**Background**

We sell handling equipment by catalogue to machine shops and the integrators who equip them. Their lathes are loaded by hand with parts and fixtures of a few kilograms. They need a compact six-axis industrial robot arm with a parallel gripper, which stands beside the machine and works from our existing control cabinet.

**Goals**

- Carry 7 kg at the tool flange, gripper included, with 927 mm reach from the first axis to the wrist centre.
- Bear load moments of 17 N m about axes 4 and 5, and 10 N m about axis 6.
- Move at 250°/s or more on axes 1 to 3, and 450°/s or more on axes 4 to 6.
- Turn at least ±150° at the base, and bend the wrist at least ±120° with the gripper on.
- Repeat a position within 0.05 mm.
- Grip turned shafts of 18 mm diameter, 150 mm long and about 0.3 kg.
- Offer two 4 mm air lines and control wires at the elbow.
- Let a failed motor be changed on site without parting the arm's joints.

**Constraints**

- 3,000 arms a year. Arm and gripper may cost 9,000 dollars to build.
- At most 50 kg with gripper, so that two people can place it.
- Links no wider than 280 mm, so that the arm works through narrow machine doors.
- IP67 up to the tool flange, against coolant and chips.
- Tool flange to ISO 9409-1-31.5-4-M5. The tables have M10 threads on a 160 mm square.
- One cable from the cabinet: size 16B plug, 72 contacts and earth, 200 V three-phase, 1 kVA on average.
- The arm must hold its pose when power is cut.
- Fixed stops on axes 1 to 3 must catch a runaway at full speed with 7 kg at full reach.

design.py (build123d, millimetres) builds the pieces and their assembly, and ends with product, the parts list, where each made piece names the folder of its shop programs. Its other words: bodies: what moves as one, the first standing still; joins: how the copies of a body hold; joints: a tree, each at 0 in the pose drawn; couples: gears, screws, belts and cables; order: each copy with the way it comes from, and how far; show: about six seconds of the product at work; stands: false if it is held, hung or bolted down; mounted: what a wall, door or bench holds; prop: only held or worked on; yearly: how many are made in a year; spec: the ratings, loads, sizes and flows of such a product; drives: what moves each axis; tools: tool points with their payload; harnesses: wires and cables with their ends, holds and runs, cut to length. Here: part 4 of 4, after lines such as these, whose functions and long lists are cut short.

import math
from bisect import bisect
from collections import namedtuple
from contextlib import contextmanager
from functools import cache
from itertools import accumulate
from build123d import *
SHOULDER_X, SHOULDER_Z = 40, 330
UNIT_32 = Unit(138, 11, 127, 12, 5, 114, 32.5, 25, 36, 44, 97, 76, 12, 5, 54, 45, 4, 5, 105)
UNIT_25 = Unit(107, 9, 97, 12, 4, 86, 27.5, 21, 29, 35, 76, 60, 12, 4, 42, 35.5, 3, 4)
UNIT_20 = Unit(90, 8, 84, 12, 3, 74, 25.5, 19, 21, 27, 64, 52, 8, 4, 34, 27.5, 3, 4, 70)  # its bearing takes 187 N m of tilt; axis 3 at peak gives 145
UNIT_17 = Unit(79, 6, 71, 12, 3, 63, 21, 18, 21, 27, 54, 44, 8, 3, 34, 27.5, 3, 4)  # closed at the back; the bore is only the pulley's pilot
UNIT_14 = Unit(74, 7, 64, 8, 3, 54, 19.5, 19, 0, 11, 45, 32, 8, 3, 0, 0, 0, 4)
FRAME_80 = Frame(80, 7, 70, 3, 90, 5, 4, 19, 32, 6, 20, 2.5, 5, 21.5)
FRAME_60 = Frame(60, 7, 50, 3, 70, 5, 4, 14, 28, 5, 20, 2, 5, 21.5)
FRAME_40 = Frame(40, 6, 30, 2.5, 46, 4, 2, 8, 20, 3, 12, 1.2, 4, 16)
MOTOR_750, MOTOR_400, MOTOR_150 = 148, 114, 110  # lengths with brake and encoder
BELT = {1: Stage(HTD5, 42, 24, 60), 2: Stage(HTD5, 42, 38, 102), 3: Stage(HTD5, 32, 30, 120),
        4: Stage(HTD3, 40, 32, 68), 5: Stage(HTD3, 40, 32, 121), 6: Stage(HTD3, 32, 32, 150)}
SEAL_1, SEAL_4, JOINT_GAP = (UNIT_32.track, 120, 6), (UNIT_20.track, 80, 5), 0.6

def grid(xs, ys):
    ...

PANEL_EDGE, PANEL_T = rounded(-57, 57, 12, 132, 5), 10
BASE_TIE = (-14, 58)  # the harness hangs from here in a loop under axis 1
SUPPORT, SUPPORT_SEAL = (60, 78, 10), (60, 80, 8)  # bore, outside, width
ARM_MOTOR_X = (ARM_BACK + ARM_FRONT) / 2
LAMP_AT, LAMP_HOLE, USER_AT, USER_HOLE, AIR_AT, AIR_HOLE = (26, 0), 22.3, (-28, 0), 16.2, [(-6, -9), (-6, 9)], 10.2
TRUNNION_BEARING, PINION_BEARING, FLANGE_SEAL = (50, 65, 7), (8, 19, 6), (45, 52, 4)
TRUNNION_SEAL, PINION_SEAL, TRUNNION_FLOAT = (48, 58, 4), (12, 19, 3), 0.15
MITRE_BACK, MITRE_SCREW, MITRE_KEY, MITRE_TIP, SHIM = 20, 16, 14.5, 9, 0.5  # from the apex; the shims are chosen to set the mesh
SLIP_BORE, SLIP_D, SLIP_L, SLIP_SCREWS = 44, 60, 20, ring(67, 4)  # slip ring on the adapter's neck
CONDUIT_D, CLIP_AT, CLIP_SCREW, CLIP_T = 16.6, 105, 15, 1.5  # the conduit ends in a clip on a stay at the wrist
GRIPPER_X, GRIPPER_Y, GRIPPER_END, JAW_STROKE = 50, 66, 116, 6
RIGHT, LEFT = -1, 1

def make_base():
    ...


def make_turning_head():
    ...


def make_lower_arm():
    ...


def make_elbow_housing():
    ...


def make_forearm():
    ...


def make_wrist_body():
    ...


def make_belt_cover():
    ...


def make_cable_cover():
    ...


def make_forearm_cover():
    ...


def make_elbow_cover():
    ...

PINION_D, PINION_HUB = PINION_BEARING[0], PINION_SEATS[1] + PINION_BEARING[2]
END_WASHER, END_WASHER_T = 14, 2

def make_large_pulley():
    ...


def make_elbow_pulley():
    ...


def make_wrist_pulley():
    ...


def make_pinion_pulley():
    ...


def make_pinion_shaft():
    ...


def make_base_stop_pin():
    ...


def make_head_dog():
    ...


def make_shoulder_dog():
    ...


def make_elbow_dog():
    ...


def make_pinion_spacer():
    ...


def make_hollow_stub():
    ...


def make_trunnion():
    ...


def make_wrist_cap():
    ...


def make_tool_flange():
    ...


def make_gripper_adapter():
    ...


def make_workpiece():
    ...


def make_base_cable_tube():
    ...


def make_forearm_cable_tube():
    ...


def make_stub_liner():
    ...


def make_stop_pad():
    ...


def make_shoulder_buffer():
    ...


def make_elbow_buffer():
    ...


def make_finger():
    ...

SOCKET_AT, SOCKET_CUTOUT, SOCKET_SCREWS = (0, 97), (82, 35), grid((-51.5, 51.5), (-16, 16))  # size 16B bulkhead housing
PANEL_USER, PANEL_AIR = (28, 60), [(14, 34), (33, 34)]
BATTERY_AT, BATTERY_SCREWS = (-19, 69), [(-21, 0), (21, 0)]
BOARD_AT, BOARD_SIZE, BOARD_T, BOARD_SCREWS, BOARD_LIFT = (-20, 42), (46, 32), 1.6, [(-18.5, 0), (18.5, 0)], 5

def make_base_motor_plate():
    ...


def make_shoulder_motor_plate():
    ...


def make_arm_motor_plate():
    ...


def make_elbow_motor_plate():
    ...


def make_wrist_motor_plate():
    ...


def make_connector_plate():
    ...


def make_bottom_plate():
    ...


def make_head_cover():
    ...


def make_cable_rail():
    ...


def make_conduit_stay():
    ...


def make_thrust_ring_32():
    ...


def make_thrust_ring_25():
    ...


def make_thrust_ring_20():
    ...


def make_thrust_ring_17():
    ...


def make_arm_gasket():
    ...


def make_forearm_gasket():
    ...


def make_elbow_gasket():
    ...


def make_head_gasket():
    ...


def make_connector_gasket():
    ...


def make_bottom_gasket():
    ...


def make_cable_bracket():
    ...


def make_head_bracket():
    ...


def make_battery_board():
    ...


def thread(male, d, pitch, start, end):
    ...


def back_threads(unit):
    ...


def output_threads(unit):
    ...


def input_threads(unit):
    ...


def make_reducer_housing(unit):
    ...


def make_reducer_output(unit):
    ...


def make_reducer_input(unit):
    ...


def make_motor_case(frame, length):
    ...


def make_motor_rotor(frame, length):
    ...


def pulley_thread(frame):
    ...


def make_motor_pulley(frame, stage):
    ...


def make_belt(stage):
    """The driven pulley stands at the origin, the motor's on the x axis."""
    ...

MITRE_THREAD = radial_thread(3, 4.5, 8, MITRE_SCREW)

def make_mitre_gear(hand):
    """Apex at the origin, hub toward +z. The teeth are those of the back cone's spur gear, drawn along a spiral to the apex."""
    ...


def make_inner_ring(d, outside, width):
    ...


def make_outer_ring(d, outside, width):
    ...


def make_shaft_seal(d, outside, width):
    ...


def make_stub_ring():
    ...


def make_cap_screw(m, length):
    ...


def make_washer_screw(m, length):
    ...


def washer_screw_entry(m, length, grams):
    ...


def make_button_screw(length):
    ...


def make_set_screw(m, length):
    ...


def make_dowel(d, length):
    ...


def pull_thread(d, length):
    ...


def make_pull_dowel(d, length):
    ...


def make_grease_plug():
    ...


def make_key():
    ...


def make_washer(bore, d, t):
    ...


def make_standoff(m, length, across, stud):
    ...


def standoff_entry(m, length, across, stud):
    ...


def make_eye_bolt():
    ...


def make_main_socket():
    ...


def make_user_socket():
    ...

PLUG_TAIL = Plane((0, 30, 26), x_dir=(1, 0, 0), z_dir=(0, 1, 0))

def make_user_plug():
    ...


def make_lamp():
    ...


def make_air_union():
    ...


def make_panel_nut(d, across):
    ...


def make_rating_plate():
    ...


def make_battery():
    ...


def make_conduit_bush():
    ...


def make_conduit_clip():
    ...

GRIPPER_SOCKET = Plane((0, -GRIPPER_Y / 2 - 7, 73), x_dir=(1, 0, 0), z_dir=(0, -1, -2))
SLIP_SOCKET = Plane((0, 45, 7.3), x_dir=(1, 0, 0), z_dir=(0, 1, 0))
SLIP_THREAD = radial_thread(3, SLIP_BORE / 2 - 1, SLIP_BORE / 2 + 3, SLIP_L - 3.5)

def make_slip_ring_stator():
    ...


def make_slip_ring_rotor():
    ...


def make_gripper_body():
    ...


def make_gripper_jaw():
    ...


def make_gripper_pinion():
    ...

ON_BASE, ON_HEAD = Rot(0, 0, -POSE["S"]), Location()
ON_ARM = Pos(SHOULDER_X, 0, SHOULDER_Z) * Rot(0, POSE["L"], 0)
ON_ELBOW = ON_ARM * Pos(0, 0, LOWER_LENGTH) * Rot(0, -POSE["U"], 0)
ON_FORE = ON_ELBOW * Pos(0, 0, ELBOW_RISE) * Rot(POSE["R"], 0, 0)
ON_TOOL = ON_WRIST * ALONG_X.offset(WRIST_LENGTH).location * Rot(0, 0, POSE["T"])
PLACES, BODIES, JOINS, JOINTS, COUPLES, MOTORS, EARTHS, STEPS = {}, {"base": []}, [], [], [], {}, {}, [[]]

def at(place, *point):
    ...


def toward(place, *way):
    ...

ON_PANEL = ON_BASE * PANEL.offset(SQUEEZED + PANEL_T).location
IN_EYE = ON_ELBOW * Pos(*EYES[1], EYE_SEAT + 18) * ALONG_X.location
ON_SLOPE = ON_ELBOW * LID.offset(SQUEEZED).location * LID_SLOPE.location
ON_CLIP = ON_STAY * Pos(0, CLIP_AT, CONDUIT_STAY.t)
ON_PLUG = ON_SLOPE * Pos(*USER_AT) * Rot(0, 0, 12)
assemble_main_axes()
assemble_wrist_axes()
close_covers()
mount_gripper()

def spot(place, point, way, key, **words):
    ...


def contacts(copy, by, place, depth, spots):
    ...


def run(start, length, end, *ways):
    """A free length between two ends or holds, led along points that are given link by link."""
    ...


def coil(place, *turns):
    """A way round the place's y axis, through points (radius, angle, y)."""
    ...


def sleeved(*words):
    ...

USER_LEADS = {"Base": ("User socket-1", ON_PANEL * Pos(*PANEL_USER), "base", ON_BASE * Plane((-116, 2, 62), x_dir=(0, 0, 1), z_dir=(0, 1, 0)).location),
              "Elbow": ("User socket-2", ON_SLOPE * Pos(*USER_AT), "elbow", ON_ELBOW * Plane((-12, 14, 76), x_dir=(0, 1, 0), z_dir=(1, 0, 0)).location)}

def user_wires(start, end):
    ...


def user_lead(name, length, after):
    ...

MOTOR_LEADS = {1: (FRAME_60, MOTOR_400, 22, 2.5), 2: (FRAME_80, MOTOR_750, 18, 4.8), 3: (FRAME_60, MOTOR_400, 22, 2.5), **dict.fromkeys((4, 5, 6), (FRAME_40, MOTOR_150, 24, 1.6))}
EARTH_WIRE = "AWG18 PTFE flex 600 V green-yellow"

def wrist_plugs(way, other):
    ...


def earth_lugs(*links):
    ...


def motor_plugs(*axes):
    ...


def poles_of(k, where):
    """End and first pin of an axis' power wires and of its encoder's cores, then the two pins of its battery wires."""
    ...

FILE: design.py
def add_axis(wires, cables, k, start, end):
    *_, gauge, amps = MOTOR_LEADS[k]
    power, signal, plus, minus = zip(poles_of(k, start), poles_of(k, end))
    leads = [*((net, f"AWG{gauge} PTFE flex 600 V {colour}", amps * (net != "PE")) for net, colour in (("U", "red"), ("V", "white"), ("W", "blue"), ("PE", "green-yellow"))),
             ("BRAKE+", "AWG24 PTFE flex 600 V brown", 0.3), ("BRAKE-", "AWG24 PTFE flex 600 V black", 0.3)]
    wires += [[f"M{k}_{net}", *(f"{plug}.{first + n}" for plug, first in power), size, load] for n, (net, size, load) in enumerate(leads)]
    wires += [["VBAT", *plus, "AWG28 PTFE flex 600 V orange", 0.001], ["GND", *minus, "AWG28 PTFE flex 600 V grey", 0.001]]
    cores = [[f"E{k}_{net}", *(str(first + n) for _, first in signal), colour, load] for n, (net, colour, load) in
             enumerate((("5V", "red", 0.1), ("0V", "black", 0.1), ("DATA+", "blue", 0.02), ("DATA-", "white", 0.02), ("SHIELD", "screen", 0)))]
    cables += [{"kind": f"2x0.14 {kind} pair robot cable 600 V", "d": d, "from": signal[0][0], "to": signal[1][0], "cores": own}
               for kind, d, own in (("twisted", 1.6, cores[:2]), ("screened twisted", 2.2, cores[2:]))]


def arm_harness():
    main, poles = ON_PANEL * Pos(*SOCKET_AT), grid([5 * k - 27.5 for k in range(12)], [4.5 * k - 11.25 for k in range(6)])
    ends = {"power": contacts("Main socket-1", "ferrule", main, 12, [*poles[:42], (-34, 0)]),
            "signal": contacts("Main socket-1", "ferrule", main, 12, poles[42:]),
            "backup": {"board": "Battery board-1", "ref": "J3"},
            "lamp": contacts("Lamp-1", "spade 2.8", ON_SLOPE * Pos(*LAMP_AT), 14, [(-4, 0), (4, 0)]),
            **earth_lugs("base", "head", "lower arm", "elbow"), **motor_plugs(1, 2, 3, 4), **wrist_plugs(1, "Wrist"),
            **{f"user {body}": spot(pair, (0, 0, 0), (0, 0, 1), "out", by="DF11 18", row=toward(pair, 1, 0, 0), body=body, mates=f"{name} user lead.plug")
               for name, (_, _, body, pair) in USER_LEADS.items()}}
    wires, cables = user_wires("user base", "user elbow")
    wires += [["LAMP+", "power.37", "lamp.1", "AWG24 PTFE flex 600 V orange", 0.02], ["LAMP-", "power.38", "lamp.2", "AWG24 PTFE flex 600 V grey", 0.02],
              *(["PE", f"power.{n}", "wrist power.13" if link == "forearm" else f"{link} earth.1", EARTH_WIRE] for n, link in enumerate(EARTHS, 39))]
    for k in MOTOR_LEADS:
        add_axis(wires, cables, k, "base", "motor" if k < 5 else "elbow")
    for n, (low, high) in enumerate(zip(PANEL_AIR, AIR_AT), 1):
        ends[f"air in {n}"] = spot(ON_PANEL, (*low, -14), (0, 0, -1), "out", on=f"Air union-{n}", by="fitting")
        ends[f"air out {n}"] = spot(ON_SLOPE, (*high, -14), (0, 0, -1), "out", on=f"Air union-{n + 2}", by="fitting")
        cables.append({"kind": "PU hose 4x2.5", "d": 4, "from": f"air in {n}", "to": f"air out {n}"})
    holds = {"foot": spot(ON_BASE, (-72, 45, 88), (1, 0.15, 0.3), "along"),
             "base": spot(ON_BASE, (*BASE_TIE, 66), (0, 0, -1), "along", tie="Cable bracket-1"),
             "head": spot(ON_HEAD, (0, 0, 354), (0, 0, 1), "along", tie="Head bracket-1"),
             "arm low": spot(ON_ARM, (ARM_MOTOR_X, 100, 134), (0, 0, 1), "along", tie="Cable rail-1"),
             "arm high": spot(ON_ARM, (ARM_MOTOR_X, 99.5, 240), (0, 0, 1), "along", tie="Cable rail-1"),
             "elbow": spot(ON_ELBOW, (-12, 32.5, 50), (1, 0, 0), "along", tie="Cable bracket-3"),
             "on motor 4": spot(ON_ELBOW, (6, 2, 15), (-1, 0, 0), "along", tie="Motor 150 W case-1")}  # a heat-stabilised tie
    # Across each joint the wires lie loose and greased in a braided sleeve, which also lines the ties
    runs = [run("power", 96, "foot", (ON_BASE, (-120, 22, 94), (-100, 41, 84))),
            run("signal", 135, "foot", (ON_BASE, (-118, -8, 94), (-112, 28, 82))),
            run("backup", 108, "foot", (ON_BASE, (-120, 25, 50), (-100, 42, 76))),
            run("user base", 74, "foot", (ON_BASE, (-110, 32, 72))),
            run("air in 1", 142, "foot", (ON_BASE, (-120, -6, 38), (-112, 30, 66))),
            run("air in 2", 150, "foot", (ON_BASE, (-116, -22, 36), (-108, 28, 60))),
            run("base earth", 132, "foot", (ON_BASE, (-150, -14, 48), (-130, 8, 50), (-108, 34, 72))),
            run("head", 150, "head earth", (ON_HEAD, (-2, 12, 368), (-18, 16, 350), (-32, 4, 318), (-50, 0, 294))),
            run("motor 1", 100, "foot", (ON_BASE, (-80, 42, 44), (-102, 46, 70))),
            run("encoder 1", 125, "foot", (ON_BASE, (-68, 48, 41), (-104, 49, 66))),
            run("foot", 92, "base", (ON_BASE, (-42, 53, 98), (-20, 57, 90))),
            sleeved("base", 565, "head", (ON_BASE, (-6, 58, 36), (22, 52, 24), (52, 22, 24), (52, -20, 24), (26, -42, 26), (2, -24, 34), (0, 0, 64)), (ON_HEAD, (0, 0, 150), (0, 0, 235))),
            sleeved("head", 450, "arm low", coil(Pos(SHOULDER_X, 0, SHOULDER_Z), (57, 110, 0), (57, 70, 2), (55, 25, 6), (50, -20, 14), (38, -65, 28), (17, -105, 52), (16, -150, 76), (20, -195, 100)),
                    (ON_ARM, (-47, 102, 45), (-46, 101, 92))),
            run("arm low", 110, "arm high"),
            run("arm low", 125, "motor 2", (ON_ARM, (-48, 100, 166), (-68, 86, 172), (-79, 64, 150))),
            run("arm low", 135, "encoder 2", (ON_ARM, (-44, 100, 176), (-64, 86, 194), (-81, 60, 180))),
            run("arm high", 142, "motor 3", (ON_ARM, (-44, 100, 258), (-58, 98, 246), (-66, 74, 214), (-78, 32, 214))),
            run("arm high", 150, "encoder 3", (ON_ARM, (-46, 102, 262), (-66, 100, 254), (-70, 74, 228), (-77, 32, 231))),
            run("arm high", 95, "lower arm earth", (ON_ARM, (-44, 97, 290), (-56, 94, 302))),
            sleeved("arm high", 490, "elbow", (ON_ARM, (-18, 100, 320), (10, 102, 385), (3, 104, 415)),
                    coil(ON_ELBOW, (18, 215, 96), (17, 140, 76), (17, 65, 56), (28, 0, 38), (38, -60, 35), (42, -120, 35), (46, -180, 35), (54, -222, 34))),
            run("elbow", 92, "on motor 4", (ON_ELBOW, (16, 32, 40), (32, 18, 22))),
            run("elbow", 80, "elbow earth", (ON_ELBOW, (20, 40, 52), (42, 38, 38))),
            run("on motor 4", 66, "motor 4", (ON_ELBOW, (-28, -8, 26))),
            run("on motor 4", 66, "encoder 4", (ON_ELBOW, (-26, 8, 22))),
            run("elbow", 145, "lamp", (ON_ELBOW, (8, 32, 38), (12, 8, 28), (-4, -18, 28), (-30, -22, 26))),
            run("elbow", 85, "user elbow", (ON_ELBOW, (16, 32, 58), (22, 20, 74))),
            run("elbow", 110, "wrist power", (ON_ELBOW, (20, 32, 62), (40, 8, 70))),
            run("elbow", 120, "wrist signal", (ON_ELBOW, (20, 32, 62), (38, 6, 62))),
            run("elbow", 150, "air out 1", (ON_ELBOW, (14, 32, 38), (18, 12, 28), (-4, -4, 26), (-34, 0, 28))),
            run("elbow", 150, "air out 2", (ON_ELBOW, (16, 32, 38), (22, 10, 32), (0, -6, 36), (-26, 0, 38)))]
    return {"name": "Arm", "after": "Belt 5-1", "ends": ends, "holds": holds, "runs": runs, "wires": wires, "cables": cables}


def wrist_harness():
    """Its plugs pass the forearm's cable tube one after the other, so it is finished on the bench."""
    ends = {**wrist_plugs(-1, "Arm"), **earth_lugs("forearm"), **motor_plugs(5, 6)}
    wires, cables = [["PE", "wrist power.13", "forearm earth.1", EARTH_WIRE]], []
    for k in (5, 6):
        add_axis(wires, cables, k, "elbow", "motor")
    holds = {"elbow": spot(ON_ELBOW, (-19, 20, 50), (1, 0, 0), "along", tie="Cable bracket-3"),
             "forearm": spot(ON_FORE, (192, 0, 4), (1, 0, 0), "along", tie="Cable bracket-2")}
    runs = [run("wrist power", 70, "elbow", (ON_ELBOW, (-40, 2, 62))),
            run("wrist signal", 72, "elbow", (ON_ELBOW, (-38, 2, 52))),
            sleeved("elbow", 232, "forearm", (ON_FORE, (55, 0, 0), (125, 0, 0))),
            run("forearm", 115, "forearm earth", (ON_FORE, (222, 14, -2), (238, 48, -12))),
            run("forearm", 140, "motor 5", (ON_FORE, (230, 10, 26), (285, 30, 36))),
            run("forearm", 150, "encoder 5", (ON_FORE, (232, 6, 26), (302, 28, 32))),
            run("forearm", 115, "motor 6", (ON_FORE, (224, -14, 22), (250, -32, 36))),
            run("forearm", 115, "encoder 6", (ON_FORE, (226, -8, 26), (256, -24, 38)))]
    return {"name": "Wrist", "after": "Belt 5-1", "ends": ends, "holds": holds, "runs": runs, "wires": wires, "cables": cables}


def battery_lead():
    ends = {"pack": spot(ON_PANEL, (BATTERY_AT[0] + 16, BATTERY_AT[1], -PANEL_T - 12), (1, 0, 0), "out", on="Battery-1", by="lead"), "board": {"board": "Battery board-1", "ref": "J1"}}
    return {"name": "Battery lead", "after": "Battery-1", "ends": ends, "runs": [run("pack", 55, "board", (ON_PANEL, (8, 64, -22), (0, 54, -30)))],
            "wires": [["CELL1", "pack.1", "board.1", "AWG26 red", 0.001], ["GND", "pack.2", "board.2", "AWG26 black", 0.001]]}


GRIPPER_CORES = [[net, str(n), str(n), colour, amps] for n, (net, colour, amps) in
                 enumerate((("24V", "brown", 0.85), ("RS485_A", "white", 0.02), ("0V", "blue", 0.85), ("RS485_B", "black", 0.02)), 1)]


def gripper_cable():
    ends = {"elbow": spot(ON_PLUG * PLUG_TAIL.location, (0, 0, 0), (0, 0, 1), "out", on="User socket-2", drawn="User plug-1", by="M12 17"),
            "wrist": spot(ON_TOOL * SLIP_SOCKET.location, (0, 0, 0), (0, 0, 1), "out", on="Slip ring stator-1", by="M8 4")}
    holds = {"eye": spot(IN_EYE, (0, 0, 0), (0, 0, 1), "along", by="Conduit bush-1"), "cuff": spot(IN_EYE, (-4, 0, -45), (0.2, 0, 1), "along"),
             "clip": spot(ON_CLIP, (0, 0, CONDUIT_D / 2 + CLIP_T), (0, -1, 0), "along", by="Conduit clip-1")}
    # It hangs in one free bow, so that it follows axes 4 and 5 over their whole range
    drape = run("eye", 830, "clip", (ON_HEAD, (178, 12, 875), (202, -70, 851), (240, -125, 795), (290, -155, 750), (360, -170, 735), (425, -178, 750),
                                      (475, -180, 790), (515, -175, 825), (555, -175, 800), (558, -178, 730), (554, -155, 668)))
    return {"name": "Gripper cable", "ends": ends, "holds": holds,
            "runs": [run("elbow", 43, "cuff"), run("clip", 31, "wrist"), *({"via": way, "cover": "white conduit 12"} for way in (run("cuff", 46, "eye"), drape))],
            "cables": [{"kind": "4x0.25 robot cable", "d": 4.6, "from": "elbow", "to": "wrist", "cores": GRIPPER_CORES}]}


def gripper_lead():
    ends = {"ring": spot(ON_TOOL, (0, -SLIP_BORE / 2 - 3, SLIP_L - 2.2), (0, -1, 0), "out", on="Slip ring rotor-1", by="lead"),
            "gripper": spot(ON_TOOL * GRIPPER_SOCKET.location, (0, 0, 0), (0, 0, 1), "out", on="Gripper body-1", by="M8 4")}
    return {"name": "Gripper lead", "ends": ends, "runs": [run("ring", 50, "gripper", (ON_TOOL, (0, -48, 25)))],
            "cables": [{"kind": "4x0.14 cable", "d": 3.5, "from": "ring", "to": "gripper", "cores": GRIPPER_CORES}]}


HARNESSES = [arm_harness(), wrist_harness(), user_lead("Base", 70, "@connector plate"), user_lead("Elbow", 68, "@elbow cover"), battery_lead(), gripper_cable(), gripper_lead()]


def copies(name, piece):
    return [place * piece for place in PLACES[name]]

def made(name, material, finish, **more):
    return {name: {"folder": name.lower().replace(" ", "_"), "material": material, "finish": finish, **more}}


def bought(name, material, finish, grams, threads=None):
    return {"bought": name, "material": material, "finish": finish, "grams": grams, **({"threads": threads} if threads else {})}


def reducer_entries(k, unit, kind, grams):
    parts = zip(("housing", "output", "input"), ("grey steel", "bright steel", "bright steel"), grams, (back_threads, output_threads, input_threads))
    return {f"Reducer {k} {part}": bought(kind, "alloy steel", finish, mass, threads(unit)) for part, finish, mass, threads in parts}


def motor_entries(watts, rating, grams):
    name = f"AC servo motor 200 V {watts} W, {rating}, 6000 rpm, with 24 V brake and absolute encoder"
    return {f"Motor {watts} W case": bought(name, "aluminium", "black paint", grams[0]), f"Motor {watts} W rotor": bought(name, "steel", "bright steel", grams[1])}


def pulley_entry(frame, stage, grams):
    return bought(f"flanged timing pulley HTD {stage.form.pitch}M, {stage.driver} teeth, {stage.form.width} mm belt, bore {frame.shaft} with keyway", "aluminium 6061", "aluminium", grams, pulley_thread(frame))


def belt_entry(stage):
    form, length = stage.form, stage.form.pitch * stage.teeth
    name = f"timing belt round-tooth {form.pitch} mm, {form.width} wide, endless, {length} long, {stage.teeth} teeth"
    return {**bought(name, "rubber", "black rubber", round(length * form.width * form.pitch / 1400, 1)), "flexible": True}


BLUE = "#1730a0 paint"
GRIPPER = "electric parallel gripper with servo motor, rack and pinion, 24 V 20 W, 100 N"
SLIP_RING = "through-bore slip ring, bore 44, 4 ways, 48 V 2 A, M8 socket"
STANDARDS = {"Screw": "ISO4762", "Button screw": "ISO7380", "Set screw": "ISO4026", "Dowel": "ISO2338"}
BOARD_POST = (3, BOARD_LIFT, 5.5, 5)  # thread, length, across flats, stud
PULL_DOWELS = [(4, 12), (4, 16), (5, 16)]

if __name__ == "__main__":
    assembly = Compound(children=[
        *copies("Base", make_base()),  # Base
        *copies("Turning head", make_turning_head()),  # Turning head
        *copies("Lower arm", make_lower_arm()),  # Lower arm
        *copies("Elbow housing", make_elbow_housing()),  # Elbow housing
        *copies("Forearm", make_forearm()),  # Forearm
        *copies("Wrist body", make_wrist_body()),  # Wrist body
        *copies("Belt cover", make_belt_cover()),  # Belt cover
        *copies("Cable cover", make_cable_cover()),  # Cable cover
        *copies("Forearm cover", make_forearm_cover()),  # Forearm cover
        *copies("Elbow cover", make_elbow_cover()),  # Elbow cover
        *copies("Head cover", make_head_cover()),  # Head cover
        *copies("Wrist cap", make_wrist_cap()),  # Wrist cap
        *copies("Connector plate", make_connector_plate()),  # Connector plate
        *copies("Bottom plate", make_bottom_plate()),  # Bottom plate
        *copies("Base motor plate", make_base_motor_plate()),  # Base motor plate
        *copies("Shoulder motor plate", make_shoulder_motor_plate()),  # Shoulder motor plate
        *copies("Arm motor plate", make_arm_motor_plate()),  # Arm motor plate
        *copies("Elbow motor plate", make_elbow_motor_plate()),  # Elbow motor plate
        *copies("Wrist motor plate", make_wrist_motor_plate()),  # Wrist motor plate
        *copies("Cable rail", make_cable_rail()),  # Cable rail
        *copies("Cable bracket", make_cable_bracket()),  # Cable bracket
        *copies("Head bracket", make_head_bracket()),  # Head bracket
        *copies("Conduit stay", make_conduit_stay()),  # Conduit stay
        *copies("Thrust ring 32", make_thrust_ring_32()),  # Thrust ring 32
        *copies("Thrust ring 25", make_thrust_ring_25()),  # Thrust ring 25
        *copies("Thrust ring 20", make_thrust_ring_20()),  # Thrust ring 20
        *copies("Thrust ring 17", make_thrust_ring_17()),  # Thrust ring 17
        *copies("Arm gasket", make_arm_gasket()),  # Arm gasket
        *copies("Forearm gasket", make_forearm_gasket()),  # Forearm gasket
        *copies("Elbow gasket", make_elbow_gasket()),  # Elbow gasket
        *copies("Head gasket", make_head_gasket()),  # Head gasket
        *copies("Connector gasket", make_connector_gasket()),  # Connector gasket
        *copies("Bottom gasket", make_bottom_gasket()),  # Bottom gasket
        *copies("Large pulley", make_large_pulley()),  # Large pulley
        *copies("Elbow pulley", make_elbow_pulley()),  # Elbow pulley
        *copies("Wrist pulley", make_wrist_pulley()),  # Wrist pulley
        *copies("Pinion pulley", make_pinion_pulley()),  # Pinion pulley
        *copies("Trunnion", make_trunnion()),  # Trunnion
        *copies("Hollow stub", make_hollow_stub()),  # Hollow stub
        *copies("Pinion shaft", make_pinion_shaft()),  # Pinion shaft
        *copies("Tool flange", make_tool_flange()),  # Tool flange
        *copies("Gripper adapter", make_gripper_adapter()),  # Gripper adapter
        *copies("Finger", make_finger()),  # Finger
        *copies("Base cable tube", make_base_cable_tube()),  # Base cable tube
        *copies("Forearm cable tube", make_forearm_cable_tube()),  # Forearm cable tube
        *copies("Stub liner", make_stub_liner()),  # Stub liner
        *copies("Stop pad", make_stop_pad()),  # Stop pad
        *copies("Shoulder buffer", make_shoulder_buffer()),  # Shoulder buffer
        *copies("Elbow buffer", make_elbow_buffer()),  # Elbow buffer
        *copies("Base stop pin", make_base_stop_pin()),  # Base stop pin
        *copies("Head dog", make_head_dog()),  # Head dog
        *copies("Shoulder dog", make_shoulder_dog()),  # Shoulder dog
        *copies("Elbow dog", make_elbow_dog()),  # Elbow dog
        *copies("Pinion spacer", make_pinion_spacer()),  # Pinion spacer
        *copies("Battery board", make_battery_board()),  # Battery board
        *copies("Workpiece", make_workpiece()),  # Workpiece
        *copies("Reducer 1 housing", make_reducer_housing(UNIT_32)),  # Reducer 1 housing
        *copies("Reducer 1 output", make_reducer_output(UNIT_32)),  # Reducer 1 output
        *copies("Reducer 1 input", make_reducer_input(UNIT_32)),  # Reducer 1 input
        *copies("Reducer 2 housing", make_reducer_housing(UNIT_32)),  # Reducer 2 housing
        *copies("Reducer 2 output", make_reducer_output(UNIT_32)),  # Reducer 2 output
        *copies("Reducer 2 input", make_reducer_input(UNIT_32)),  # Reducer 2 input
        *copies("Reducer 3 housing", make_reducer_housing(UNIT_25)),  # Reducer 3 housing
        *copies("Reducer 3 output", make_reducer_output(UNIT_25)),  # Reducer 3 output
        *copies("Reducer 3 input", make_reducer_input(UNIT_25)),  # Reducer 3 input
        *copies("Reducer 4 housing", make_reducer_housing(UNIT_20)),  # Reducer 4 housing
        *copies("Reducer 4 output", make_reducer_output(UNIT_20)),  # Reducer 4 output
        *copies("Reducer 4 input", make_reducer_input(UNIT_20)),  # Reducer 4 input
        *copies("Reducer 5 housing", make_reducer_housing(UNIT_17)),  # Reducer 5 housing
        *copies("Reducer 5 output", make_reducer_output(UNIT_17)),  # Reducer 5 output
        *copies("Reducer 5 input", make_reducer_input(UNIT_17)),  # Reducer 5 input
        *copies("Reducer 6 housing", make_reducer_housing(UNIT_14)),  # Reducer 6 housing
        *copies("Reducer 6 output", make_reducer_output(UNIT_14)),  # Reducer 6 output
        *copies("Reducer 6 input", make_reducer_input(UNIT_14)),  # Reducer 6 input
        *copies("Motor 750 W case", make_motor_case(FRAME_80, MOTOR_750)),  # Motor 750 W case
        *copies("Motor 750 W rotor", make_motor_rotor(FRAME_80, MOTOR_750)),  # Motor 750 W rotor
        *copies("Motor 400 W case", make_motor_case(FRAME_60, MOTOR_400)),  # Motor 400 W case
        *copies("Motor 400 W rotor", make_motor_rotor(FRAME_60, MOTOR_400)),  # Motor 400 W rotor
        *copies("Motor 150 W case", make_motor_case(FRAME_40, MOTOR_150)),  # Motor 150 W case
        *copies("Motor 150 W rotor", make_motor_rotor(FRAME_40, MOTOR_150)),  # Motor 150 W rotor
        *copies("Motor pulley 24", make_motor_pulley(FRAME_60, BELT[1])),  # Motor pulley 24
        *copies("Motor pulley 30", make_motor_pulley(FRAME_60, BELT[3])),  # Motor pulley 30
        *copies("Motor pulley 38", make_motor_pulley(FRAME_80, BELT[2])),  # Motor pulley 38
        *copies("Motor pulley 32", make_motor_pulley(FRAME_40, BELT[4])),  # Motor pulley 32
        *copies("Belt 1", make_belt(BELT[1])),  # Belt 1
        *copies("Belt 2", make_belt(BELT[2])),  # Belt 2
        *copies("Belt 3", make_belt(BELT[3])),  # Belt 3
        *copies("Belt 4", make_belt(BELT[4])),  # Belt 4
        *copies("Belt 5", make_belt(BELT[5])),  # Belt 5
        *copies("Belt 6", make_belt(BELT[6])),  # Belt 6
        *copies("Mitre gear", make_mitre_gear(RIGHT)),  # Mitre gear
        *copies("Mitre pinion", make_mitre_gear(LEFT)),  # Mitre pinion
        *copies("Mesh shim", make_washer(PINION_D + 0.1, 14, SHIM)),  # Mesh shim
        *copies("Grease plug", make_grease_plug()),  # Grease plug
        *copies("Support bearing outer ring", make_outer_ring(*SUPPORT)),  # Support bearing outer ring
        *copies("Support bearing inner ring", make_inner_ring(*SUPPORT)),  # Support bearing inner ring
        *copies("Trunnion bearing outer ring", make_outer_ring(*TRUNNION_BEARING)),  # Trunnion bearing outer ring
        *copies("Trunnion bearing inner ring", make_inner_ring(*TRUNNION_BEARING)),  # Trunnion bearing inner ring
        *copies("Pinion bearing outer ring", make_outer_ring(*PINION_BEARING)),  # Pinion bearing outer ring
        *copies("Pinion bearing inner ring", make_inner_ring(*PINION_BEARING)),  # Pinion bearing inner ring
        *copies("Support seal", make_shaft_seal(*SUPPORT_SEAL)),  # Support seal
        *copies("Trunnion seal", make_shaft_seal(*TRUNNION_SEAL)),  # Trunnion seal
        *copies("Pinion seal", make_shaft_seal(*PINION_SEAL)),  # Pinion seal
        *copies("Base seal", make_shaft_seal(*SEAL_1)),  # Base seal
        *copies("Forearm seal", make_shaft_seal(*SEAL_4)),  # Forearm seal
        *copies("Stub O-ring", make_stub_ring()),  # Stub O-ring
        *copies("Flange seal", make_shaft_seal(*FLANGE_SEAL)),  # Flange seal
        *copies("Screw M3x5", make_cap_screw(3, 5)),  # Screw M3x5
        *copies("Screw M3x6", make_cap_screw(3, 6)),  # Screw M3x6
        *copies("Screw M3x8", make_cap_screw(3, 8)),  # Screw M3x8
        *copies("Screw M3x10", make_cap_screw(3, 10)),  # Screw M3x10
        *copies("Screw M3x12", make_cap_screw(3, 12)),  # Screw M3x12
        *copies("Screw M3x16", make_cap_screw(3, 16)),  # Screw M3x16
        *copies("Screw M3x20", make_cap_screw(3, 20)),  # Screw M3x20
        *copies("Screw M3x25", make_cap_screw(3, 25)),  # Screw M3x25
        *copies("Screw M3x30", make_cap_screw(3, 30)),  # Screw M3x30
        *copies("Screw M4x6", make_cap_screw(4, 6)),  # Screw M4x6
        *copies("Screw M4x8", make_cap_screw(4, 8)),  # Screw M4x8
        *copies("Screw M4x10", make_cap_screw(4, 10)),  # Screw M4x10
        *copies("Screw M4x12", make_cap_screw(4, 12)),  # Screw M4x12
        *copies("Screw M4x16", make_cap_screw(4, 16)),  # Screw M4x16
        *copies("Screw M4x20", make_cap_screw(4, 20)),  # Screw M4x20
        *copies("Screw M4x30", make_cap_screw(4, 30)),  # Screw M4x30
        *copies("Screw M5x12", make_cap_screw(5, 12)),  # Screw M5x12
        *copies("Screw M5x20", make_cap_screw(5, 20)),  # Screw M5x20
        *copies("Screw M5x25", make_cap_screw(5, 25)),  # Screw M5x25
        *copies("Washer screw M4x12", make_washer_screw(4, 12)),  # Washer screw M4x12
        *copies("Washer screw M5x16", make_washer_screw(5, 16)),  # Washer screw M5x16
        *copies("Button screw M4x6", make_button_screw(6)),  # Button screw M4x6
        *copies("Button screw M4x10", make_button_screw(10)),  # Button screw M4x10
        *copies("Set screw M3x3", make_set_screw(3, 3)),  # Set screw M3x3
        *copies("Set screw M3x6", make_set_screw(3, 6)),  # Set screw M3x6
        *copies("Set screw M4x6", make_set_screw(4, 6)),  # Set screw M4x6
        *copies("Set screw M6x6", make_set_screw(6, 6)),  # Set screw M6x6
        *copies("Pull dowel 4x12", make_pull_dowel(4, 12)),  # Pull dowel 4x12
        *copies("Pull dowel 4x16", make_pull_dowel(4, 16)),  # Pull dowel 4x16
        *copies("Pull dowel 5x16", make_pull_dowel(5, 16)),  # Pull dowel 5x16
        *copies("Dowel 5x16", make_dowel(5, 16)),  # Dowel 5x16
        *copies("Key", make_key()),  # Key
        *copies("End washer", make_washer(3.2, END_WASHER, END_WASHER_T)),  # End washer
        *copies("Standoff M3", make_standoff(*BOARD_POST)),  # Standoff M3
        *copies("Eye bolt", make_eye_bolt()),  # Eye bolt
        *copies("Main socket", make_main_socket()),  # Main socket
        *copies("User socket", make_user_socket()),  # User socket
        *copies("User socket nut", make_panel_nut(16, 20)),  # User socket nut
        *copies("Air union", make_air_union()),  # Air union
        *copies("Air union nut", make_panel_nut(10, 13)),  # Air union nut
        *copies("Lamp", make_lamp()),  # Lamp
        *copies("Lamp nut", make_panel_nut(22, 25)),  # Lamp nut
        *copies("User plug", make_user_plug()),  # User plug
        *copies("Rating plate", make_rating_plate()),  # Rating plate
        *copies("Battery", make_battery()),  # Battery
        *copies("Conduit bush", make_conduit_bush()),  # Conduit bush
        *copies("Conduit clip", make_conduit_clip()),  # Conduit clip
        *copies("Slip ring stator", make_slip_ring_stator()),  # Slip ring stator
        *copies("Slip ring rotor", make_slip_ring_rotor()),  # Slip ring rotor
        *copies("Gripper body", make_gripper_body()),  # Gripper body
        *copies("Gripper pinion", make_gripper_pinion()),  # Gripper pinion
        *copies("Gripper jaw", make_gripper_jaw()),  # Gripper jaw
    ])

# Torque at the joint, rated and peak: motor x ratio x 0.7 less the lip seal's drag, within what the reducer bears; then degrees a second
# The wrist's allowed load moments are 17, 17 and 10 N m
RATINGS = {"S": (75, 216, 375), "L": (178, 433, 315), "U": (76, 178, 410), "R": (20, 60, 550), "B": (20, 44, 550), "T": (10.8, 30, 1000)}

product = {
    "name": "Six-axis industrial robot arm, 7 kg, 927 mm",
    "yearly": 3000,
    "pieces": {
        **made("Base", "aluminium A356", BLUE),
        **made("Turning head", "aluminium A356", BLUE),
        **made("Lower arm", "aluminium A356", BLUE),
        **made("Elbow housing", "aluminium A356", BLUE),
        **made("Forearm", "aluminium A356", BLUE),
        **made("Wrist body", "aluminium A356", BLUE),
        **made("Belt cover", "aluminium A380", BLUE),
        **made("Cable cover", "aluminium A380", BLUE),
        **made("Forearm cover", "aluminium A380", BLUE),
        **made("Elbow cover", "aluminium A380", BLUE),
        **made("Head cover", "aluminium 5052-H32", BLUE),
        **made("Wrist cap", "aluminium 6061-T6", BLUE),
        **made("Connector plate", "aluminium 6061-T6", BLUE),
        **made("Bottom plate", "mild steel S235", "zinc steel"),
        **made("Base motor plate", "mild steel S235", "zinc steel"),
        **made("Shoulder motor plate", "mild steel S235", "zinc steel"),
        **made("Arm motor plate", "mild steel S235", "zinc steel"),
        **made("Elbow motor plate", "mild steel S235", "zinc steel"),
        **made("Wrist motor plate", "mild steel S235", "zinc steel"),
        **made("Cable rail", "mild steel S235", "zinc steel"),
        **made("Cable bracket", "structural steel S355", "zinc steel"),
        **made("Head bracket", "structural steel S355", "zinc steel"),
        **made("Conduit stay", "structural steel S355", "zinc steel"),
        **made("Thrust ring 32", "spring steel", "blackened steel"),
        **made("Thrust ring 25", "spring steel", "blackened steel"),
        **made("Thrust ring 20", "spring steel", "blackened steel"),
        **made("Thrust ring 17", "spring steel", "blackened steel"),
        **made("Arm gasket", "rubber NBR", "black rubber"),
        **made("Forearm gasket", "rubber NBR", "black rubber"),
        **made("Elbow gasket", "rubber NBR", "black rubber"),
        **made("Head gasket", "rubber NBR", "black rubber"),
        **made("Connector gasket", "rubber NBR", "black rubber"),
        **made("Bottom gasket", "rubber NBR", "black rubber"),
        **made("Large pulley", "aluminium 6061-T6", "aluminium"),
        **made("Elbow pulley", "aluminium 6061-T6", "aluminium"),
        **made("Wrist pulley", "aluminium 6061-T6", "aluminium"),
        **made("Pinion pulley", "aluminium 6061-T6", "aluminium"),
        **made("Trunnion", "steel C45", "blackened steel"),
        **made("Hollow stub", "steel C45", "blackened steel"),
        **made("Pinion shaft", "alloy steel 42CrMo4", "bright steel"),
        **made("Tool flange", "steel C45", "nickel"),
        **made("Gripper adapter", "aluminium 6061-T6", "aluminium"),
        **made("Finger", "aluminium 6061-T6", "aluminium"),
        **made("Base cable tube", "acetal (POM)", "white plastic"),
        **made("Forearm cable tube", "acetal (POM)", "white plastic"),
        **made("Stub liner", "acetal (POM)", "white plastic"),
        **made("Stop pad", "TPU", "black plastic"),
        **made("Shoulder buffer", "acetal (POM)", "black plastic"),
        **made("Elbow buffer", "acetal (POM)", "black plastic"),
        **made("Base stop pin", "alloy steel 42CrMo4", "nickel"),
        **made("Head dog", "alloy steel 42CrMo4", "nickel"),
        **made("Shoulder dog", "alloy steel 42CrMo4", "nickel"),
        **made("Elbow dog", "alloy steel 42CrMo4", "nickel"),
        **made("Pinion spacer", "free-cutting steel 11SMnPb30", "blackened steel"),
        **made("Battery board", "FR4", "green plastic"),
        "Workpiece": {**bought("stepped shaft 18 x 150", "steel", "blackened steel", 315), "prop": True},
        **reducer_entries(1, UNIT_32, "strain wave reducer, high-torque hollow unit 32, 50 to 1, 99 N m, bore 36", (2100, 750, 330)),
        # Axis 2 turns its input at 5300 rpm: the gear set bears 4800 in grease and 7000 in oil
        **reducer_entries(2, UNIT_32, "strain wave reducer, high-torque hollow unit 32, 100 to 1, 178 N m, bore 36, oil-filled, FKM seals", (2100, 750, 330)),
        **reducer_entries(3, UNIT_25, "strain wave reducer, high-torque hollow unit 25, 80 to 1, 82 N m, bore 29", (1080, 360, 170)),
        **reducer_entries(4, UNIT_20, "strain wave reducer, high-torque hollow unit 20, 50 to 1, 33 N m, bore 21", (790, 250, 110)),
        **reducer_entries(5, UNIT_17, "strain wave reducer, high-torque closed unit 17, 50 to 1, 21 N m", (450, 150, 80)),
        **reducer_entries(6, UNIT_14, "precision planetary reducer, size 14 with input shaft, 33 to 1, 13 N m, 6000 rpm, 1 arcmin", (445, 140, 35)),
        **motor_entries(750, "2.39 N m, 4.8 A", (2400, 700)),
        **motor_entries(400, "1.27 N m, 2.5 A", (1250, 310)),
        **motor_entries(150, "0.48 N m, 1.6 A", (610, 115)),
        "Motor pulley 24": pulley_entry(FRAME_60, BELT[1], 48),
        "Motor pulley 30": pulley_entry(FRAME_60, BELT[3], 70),
        "Motor pulley 38": pulley_entry(FRAME_80, BELT[2], 105),
        "Motor pulley 32": pulley_entry(FRAME_40, BELT[4], 19),
        **{f"Belt {k}": belt_entry(stage) for k, stage in BELT.items()},
        **{name: bought(f"stock spiral mitre gear, module 1, 20 teeth, {hand} hand, bore 8 with keyway, hardened and ground", "alloy steel", "blackened steel", 16, MITRE_THREAD)
           for name, hand in (("Mitre gear", "right"), ("Mitre pinion", "left"))},
        "Mesh shim": bought("shim washer DIN988 8 x 14 x 0.5", "steel", "bright steel", 0.4),
        "Grease plug": bought("taper screw plug DIN906 M8x1, steel, hexagon socket 4", "steel", "zinc steel", 2.5, [thread(True, 8, 1, 0, -8)]),
        "Support bearing outer ring": bought("thin section bearing 60 x 78 x 10, radial, 11.4 kN", "bearing steel", "ground steel", 60),
        "Support bearing inner ring": bought("thin section bearing 60 x 78 x 10, radial, 11.4 kN", "bearing steel", "ground steel", 43),
        "Trunnion bearing outer ring": bought("sealed thin section bearing 50 x 65 x 7, radial, 6.1 kN", "bearing steel", "ground steel", 31),
        "Trunnion bearing inner ring": bought("sealed thin section bearing 50 x 65 x 7, radial, 6.1 kN", "bearing steel", "ground steel", 21),
        "Pinion bearing outer ring": {"bought": "BEARING 698"},
        "Pinion bearing inner ring": {"bought": "BEARING 698"},
        "Support seal": bought("rotary shaft seal 60 x 80 x 8, type A, nbr", "rubber", "black rubber", 39),
        "Trunnion seal": bought("rotary shaft seal 48 x 58 x 4, nbr", "rubber", "black rubber", 6),
        "Pinion seal": bought("rotary shaft seal 12 x 19 x 3, nbr", "rubber", "black rubber", 1),
        "Base seal": bought("rotary shaft seal 105 x 120 x 6, nbr", "rubber", "black rubber", 28),
        "Forearm seal": bought("rotary shaft seal 70 x 80 x 5, nbr", "rubber", "black rubber", 11),
        "Stub O-ring": {"bought": "ORING 60x1.5"},
        "Flange seal": bought("rotary shaft seal 45 x 52 x 4, nbr", "rubber", "black rubber", 4),
        **{name: {"bought": f"{standard} {name.split()[-1]}"} for name in PLACES for kind, standard in STANDARDS.items() if name.startswith(kind)},
        "Washer screw M4x12": washer_screw_entry(4, 12, 2.2),
        "Washer screw M5x16": washer_screw_entry(5, 16, 4.2),
        **{f"Pull dowel {d}x{n}": bought(f"dowel pin with internal thread DIN7979 {d} m6 x {n}", "alloy steel", "ground steel", round(d * d * n / 180, 1), pull_thread(d, n)) for d, n in PULL_DOWELS},
        "Key": bought("round-ended feather key 2 x 2 x 8, DIN 6885", "steel", "bright steel", 0.3),
        "End washer": bought("hardened flat washer 3.2 x 14 x 2", "steel", "blackened steel", 2.3),
        "Standoff M3": standoff_entry(*BOARD_POST),
        "Eye bolt": bought("eye bolt DIN580 M8, 140 kg, steel C15E, zinc-plated", "forged steel C15E", "zinc steel", 47, [thread(True, 8, 1.25, 0, -13)]),
        "Main socket": bought("heavy-duty bulkhead socket, size 16B, 72 crimp contacts and earth, 250 V 10 A, with flange gasket", "aluminium", "grey paint", 230),
        "User socket": bought("M12 panel socket with O-ring, 17 poles, with leads, 30 V 1.5 A", "brass", "black plastic", 22, [thread(True, 16, 1.5, 0, -10), thread(False, 12, 1, 13, 5)]),
        "User socket nut": bought("panel nut M16 x 1.5", "brass", "nickel", 3, [thread(False, 16, 1.5, 0, 3)]),
        "Air union": bought("push-in bulkhead union for 4 mm hose, M10 x 1, with O-ring", "brass", "nickel", 9, [thread(True, 10, 1, 0, -14)]),
        "Air union nut": bought("panel nut M10 x 1", "brass", "nickel", 2, [thread(False, 10, 1, 0, 3)]),
        "Lamp": bought("LED signal lamp 22 mm with gasket, amber, 24 V 0.5 W, 2.8 mm blades", "PC", "#ffb640 plastic", 18, [thread(True, 22, 1, 0, -14)]),
        "Lamp nut": bought("panel nut M22 x 1", "brass", "nickel", 4, [thread(False, 22, 1, 0, 3)]),
        "User plug": bought("M12 cable plug, 17 poles, angled, moulded on, 30 V 1.5 A", "TPU", "black plastic", 14, [thread(True, 12, 1, 13, 6)]),
        "Rating plate": bought("self-adhesive rating plate, anodised aluminium, 62 x 62 x 0.5", "aluminium", "aluminium", 5),
        "Battery": bought("lithium battery pack ER14250, 3.6 V 1.2 Ah, cased, with fuse and leads", "ABS", "black plastic", 16),
        "Conduit bush": bought("split grommet for conduit 12, in a hole of 20", "rubber", "white plastic", 2),
        "Conduit clip": bought("P-clip 16 mm, 12 wide, nylon, M4", "PA6", "white plastic", 2),
        "Slip ring stator": bought(SLIP_RING, "aluminium", "aluminium", 38),
        "Slip ring rotor": bought(SLIP_RING, "aluminium", "black paint", 22, SLIP_THREAD),
        "Gripper body": bought(GRIPPER, "aluminium", "#9a9c9e paint", 720),
        "Gripper pinion": bought(GRIPPER, "steel", "grey steel", 4),
        "Gripper jaw": bought(GRIPPER, "steel", "grey steel", 30),
    },
    "bodies": BODIES,
    "joins": JOINS,
    "joints": JOINTS,
    "couples": COUPLES,
    "drives": [*({"joint": joint, "by": MOTORS[k][0], "rated": rated, "peak": peak, "speed": speed, "brake": True, **({"with": "B"} if joint == "T" else {})}
                 for k, (joint, (rated, peak, speed)) in enumerate(RATINGS.items(), 1)),
               {"joint": "grip", "by": ["Gripper body-1", "Gripper jaw-1"], "rated": 100, "peak": 140, "speed": 40}],
    "tools": [{"on": "Tool flange-1", "at": at(ON_TOOL), "payload_kg": 7}],
    "harnesses": HARNESSES,
    "order": STEPS[0],
    "show": [{"move": {"S": -70, "L": 0, "U": 10, "B": 10, "T": 70}, "seconds": 1.3},
             {"move": {"S": -70, "L": 28, "U": -4, "B": -26, "T": 70}, "seconds": 0.9},
             {"move": {"grip": JAW_STROKE}, "seconds": 0.3},
             {"move": {"grip": 0}, "seconds": 0.3},
             {"move": {"S": 20, "L": -25, "U": 15, "R": 80, "B": -30, "T": -90}, "seconds": 1.4},
             {"move": {"S": 105, "L": 10, "U": 35, "R": -60, "B": -110, "T": 120}, "seconds": 1.4},
             {"move": {"S": 0, "L": 0, "U": 0, "R": 0, "B": 0, "T": 0}, "seconds": 1.4}],
    "stands": False,
    "mounted": ["Base-1"],
    # The metal joints at reducers, trunnion and wrist cap, and the plugs and dogs in the lower arm, take liquid gasket, which is not drawn
    "spec": {"grams": 37000 + 1500, "volts": 200, "watts": 1000, "ip": 67, "mates": [["Tool flange-1", "PCD 31.5"]]},
}
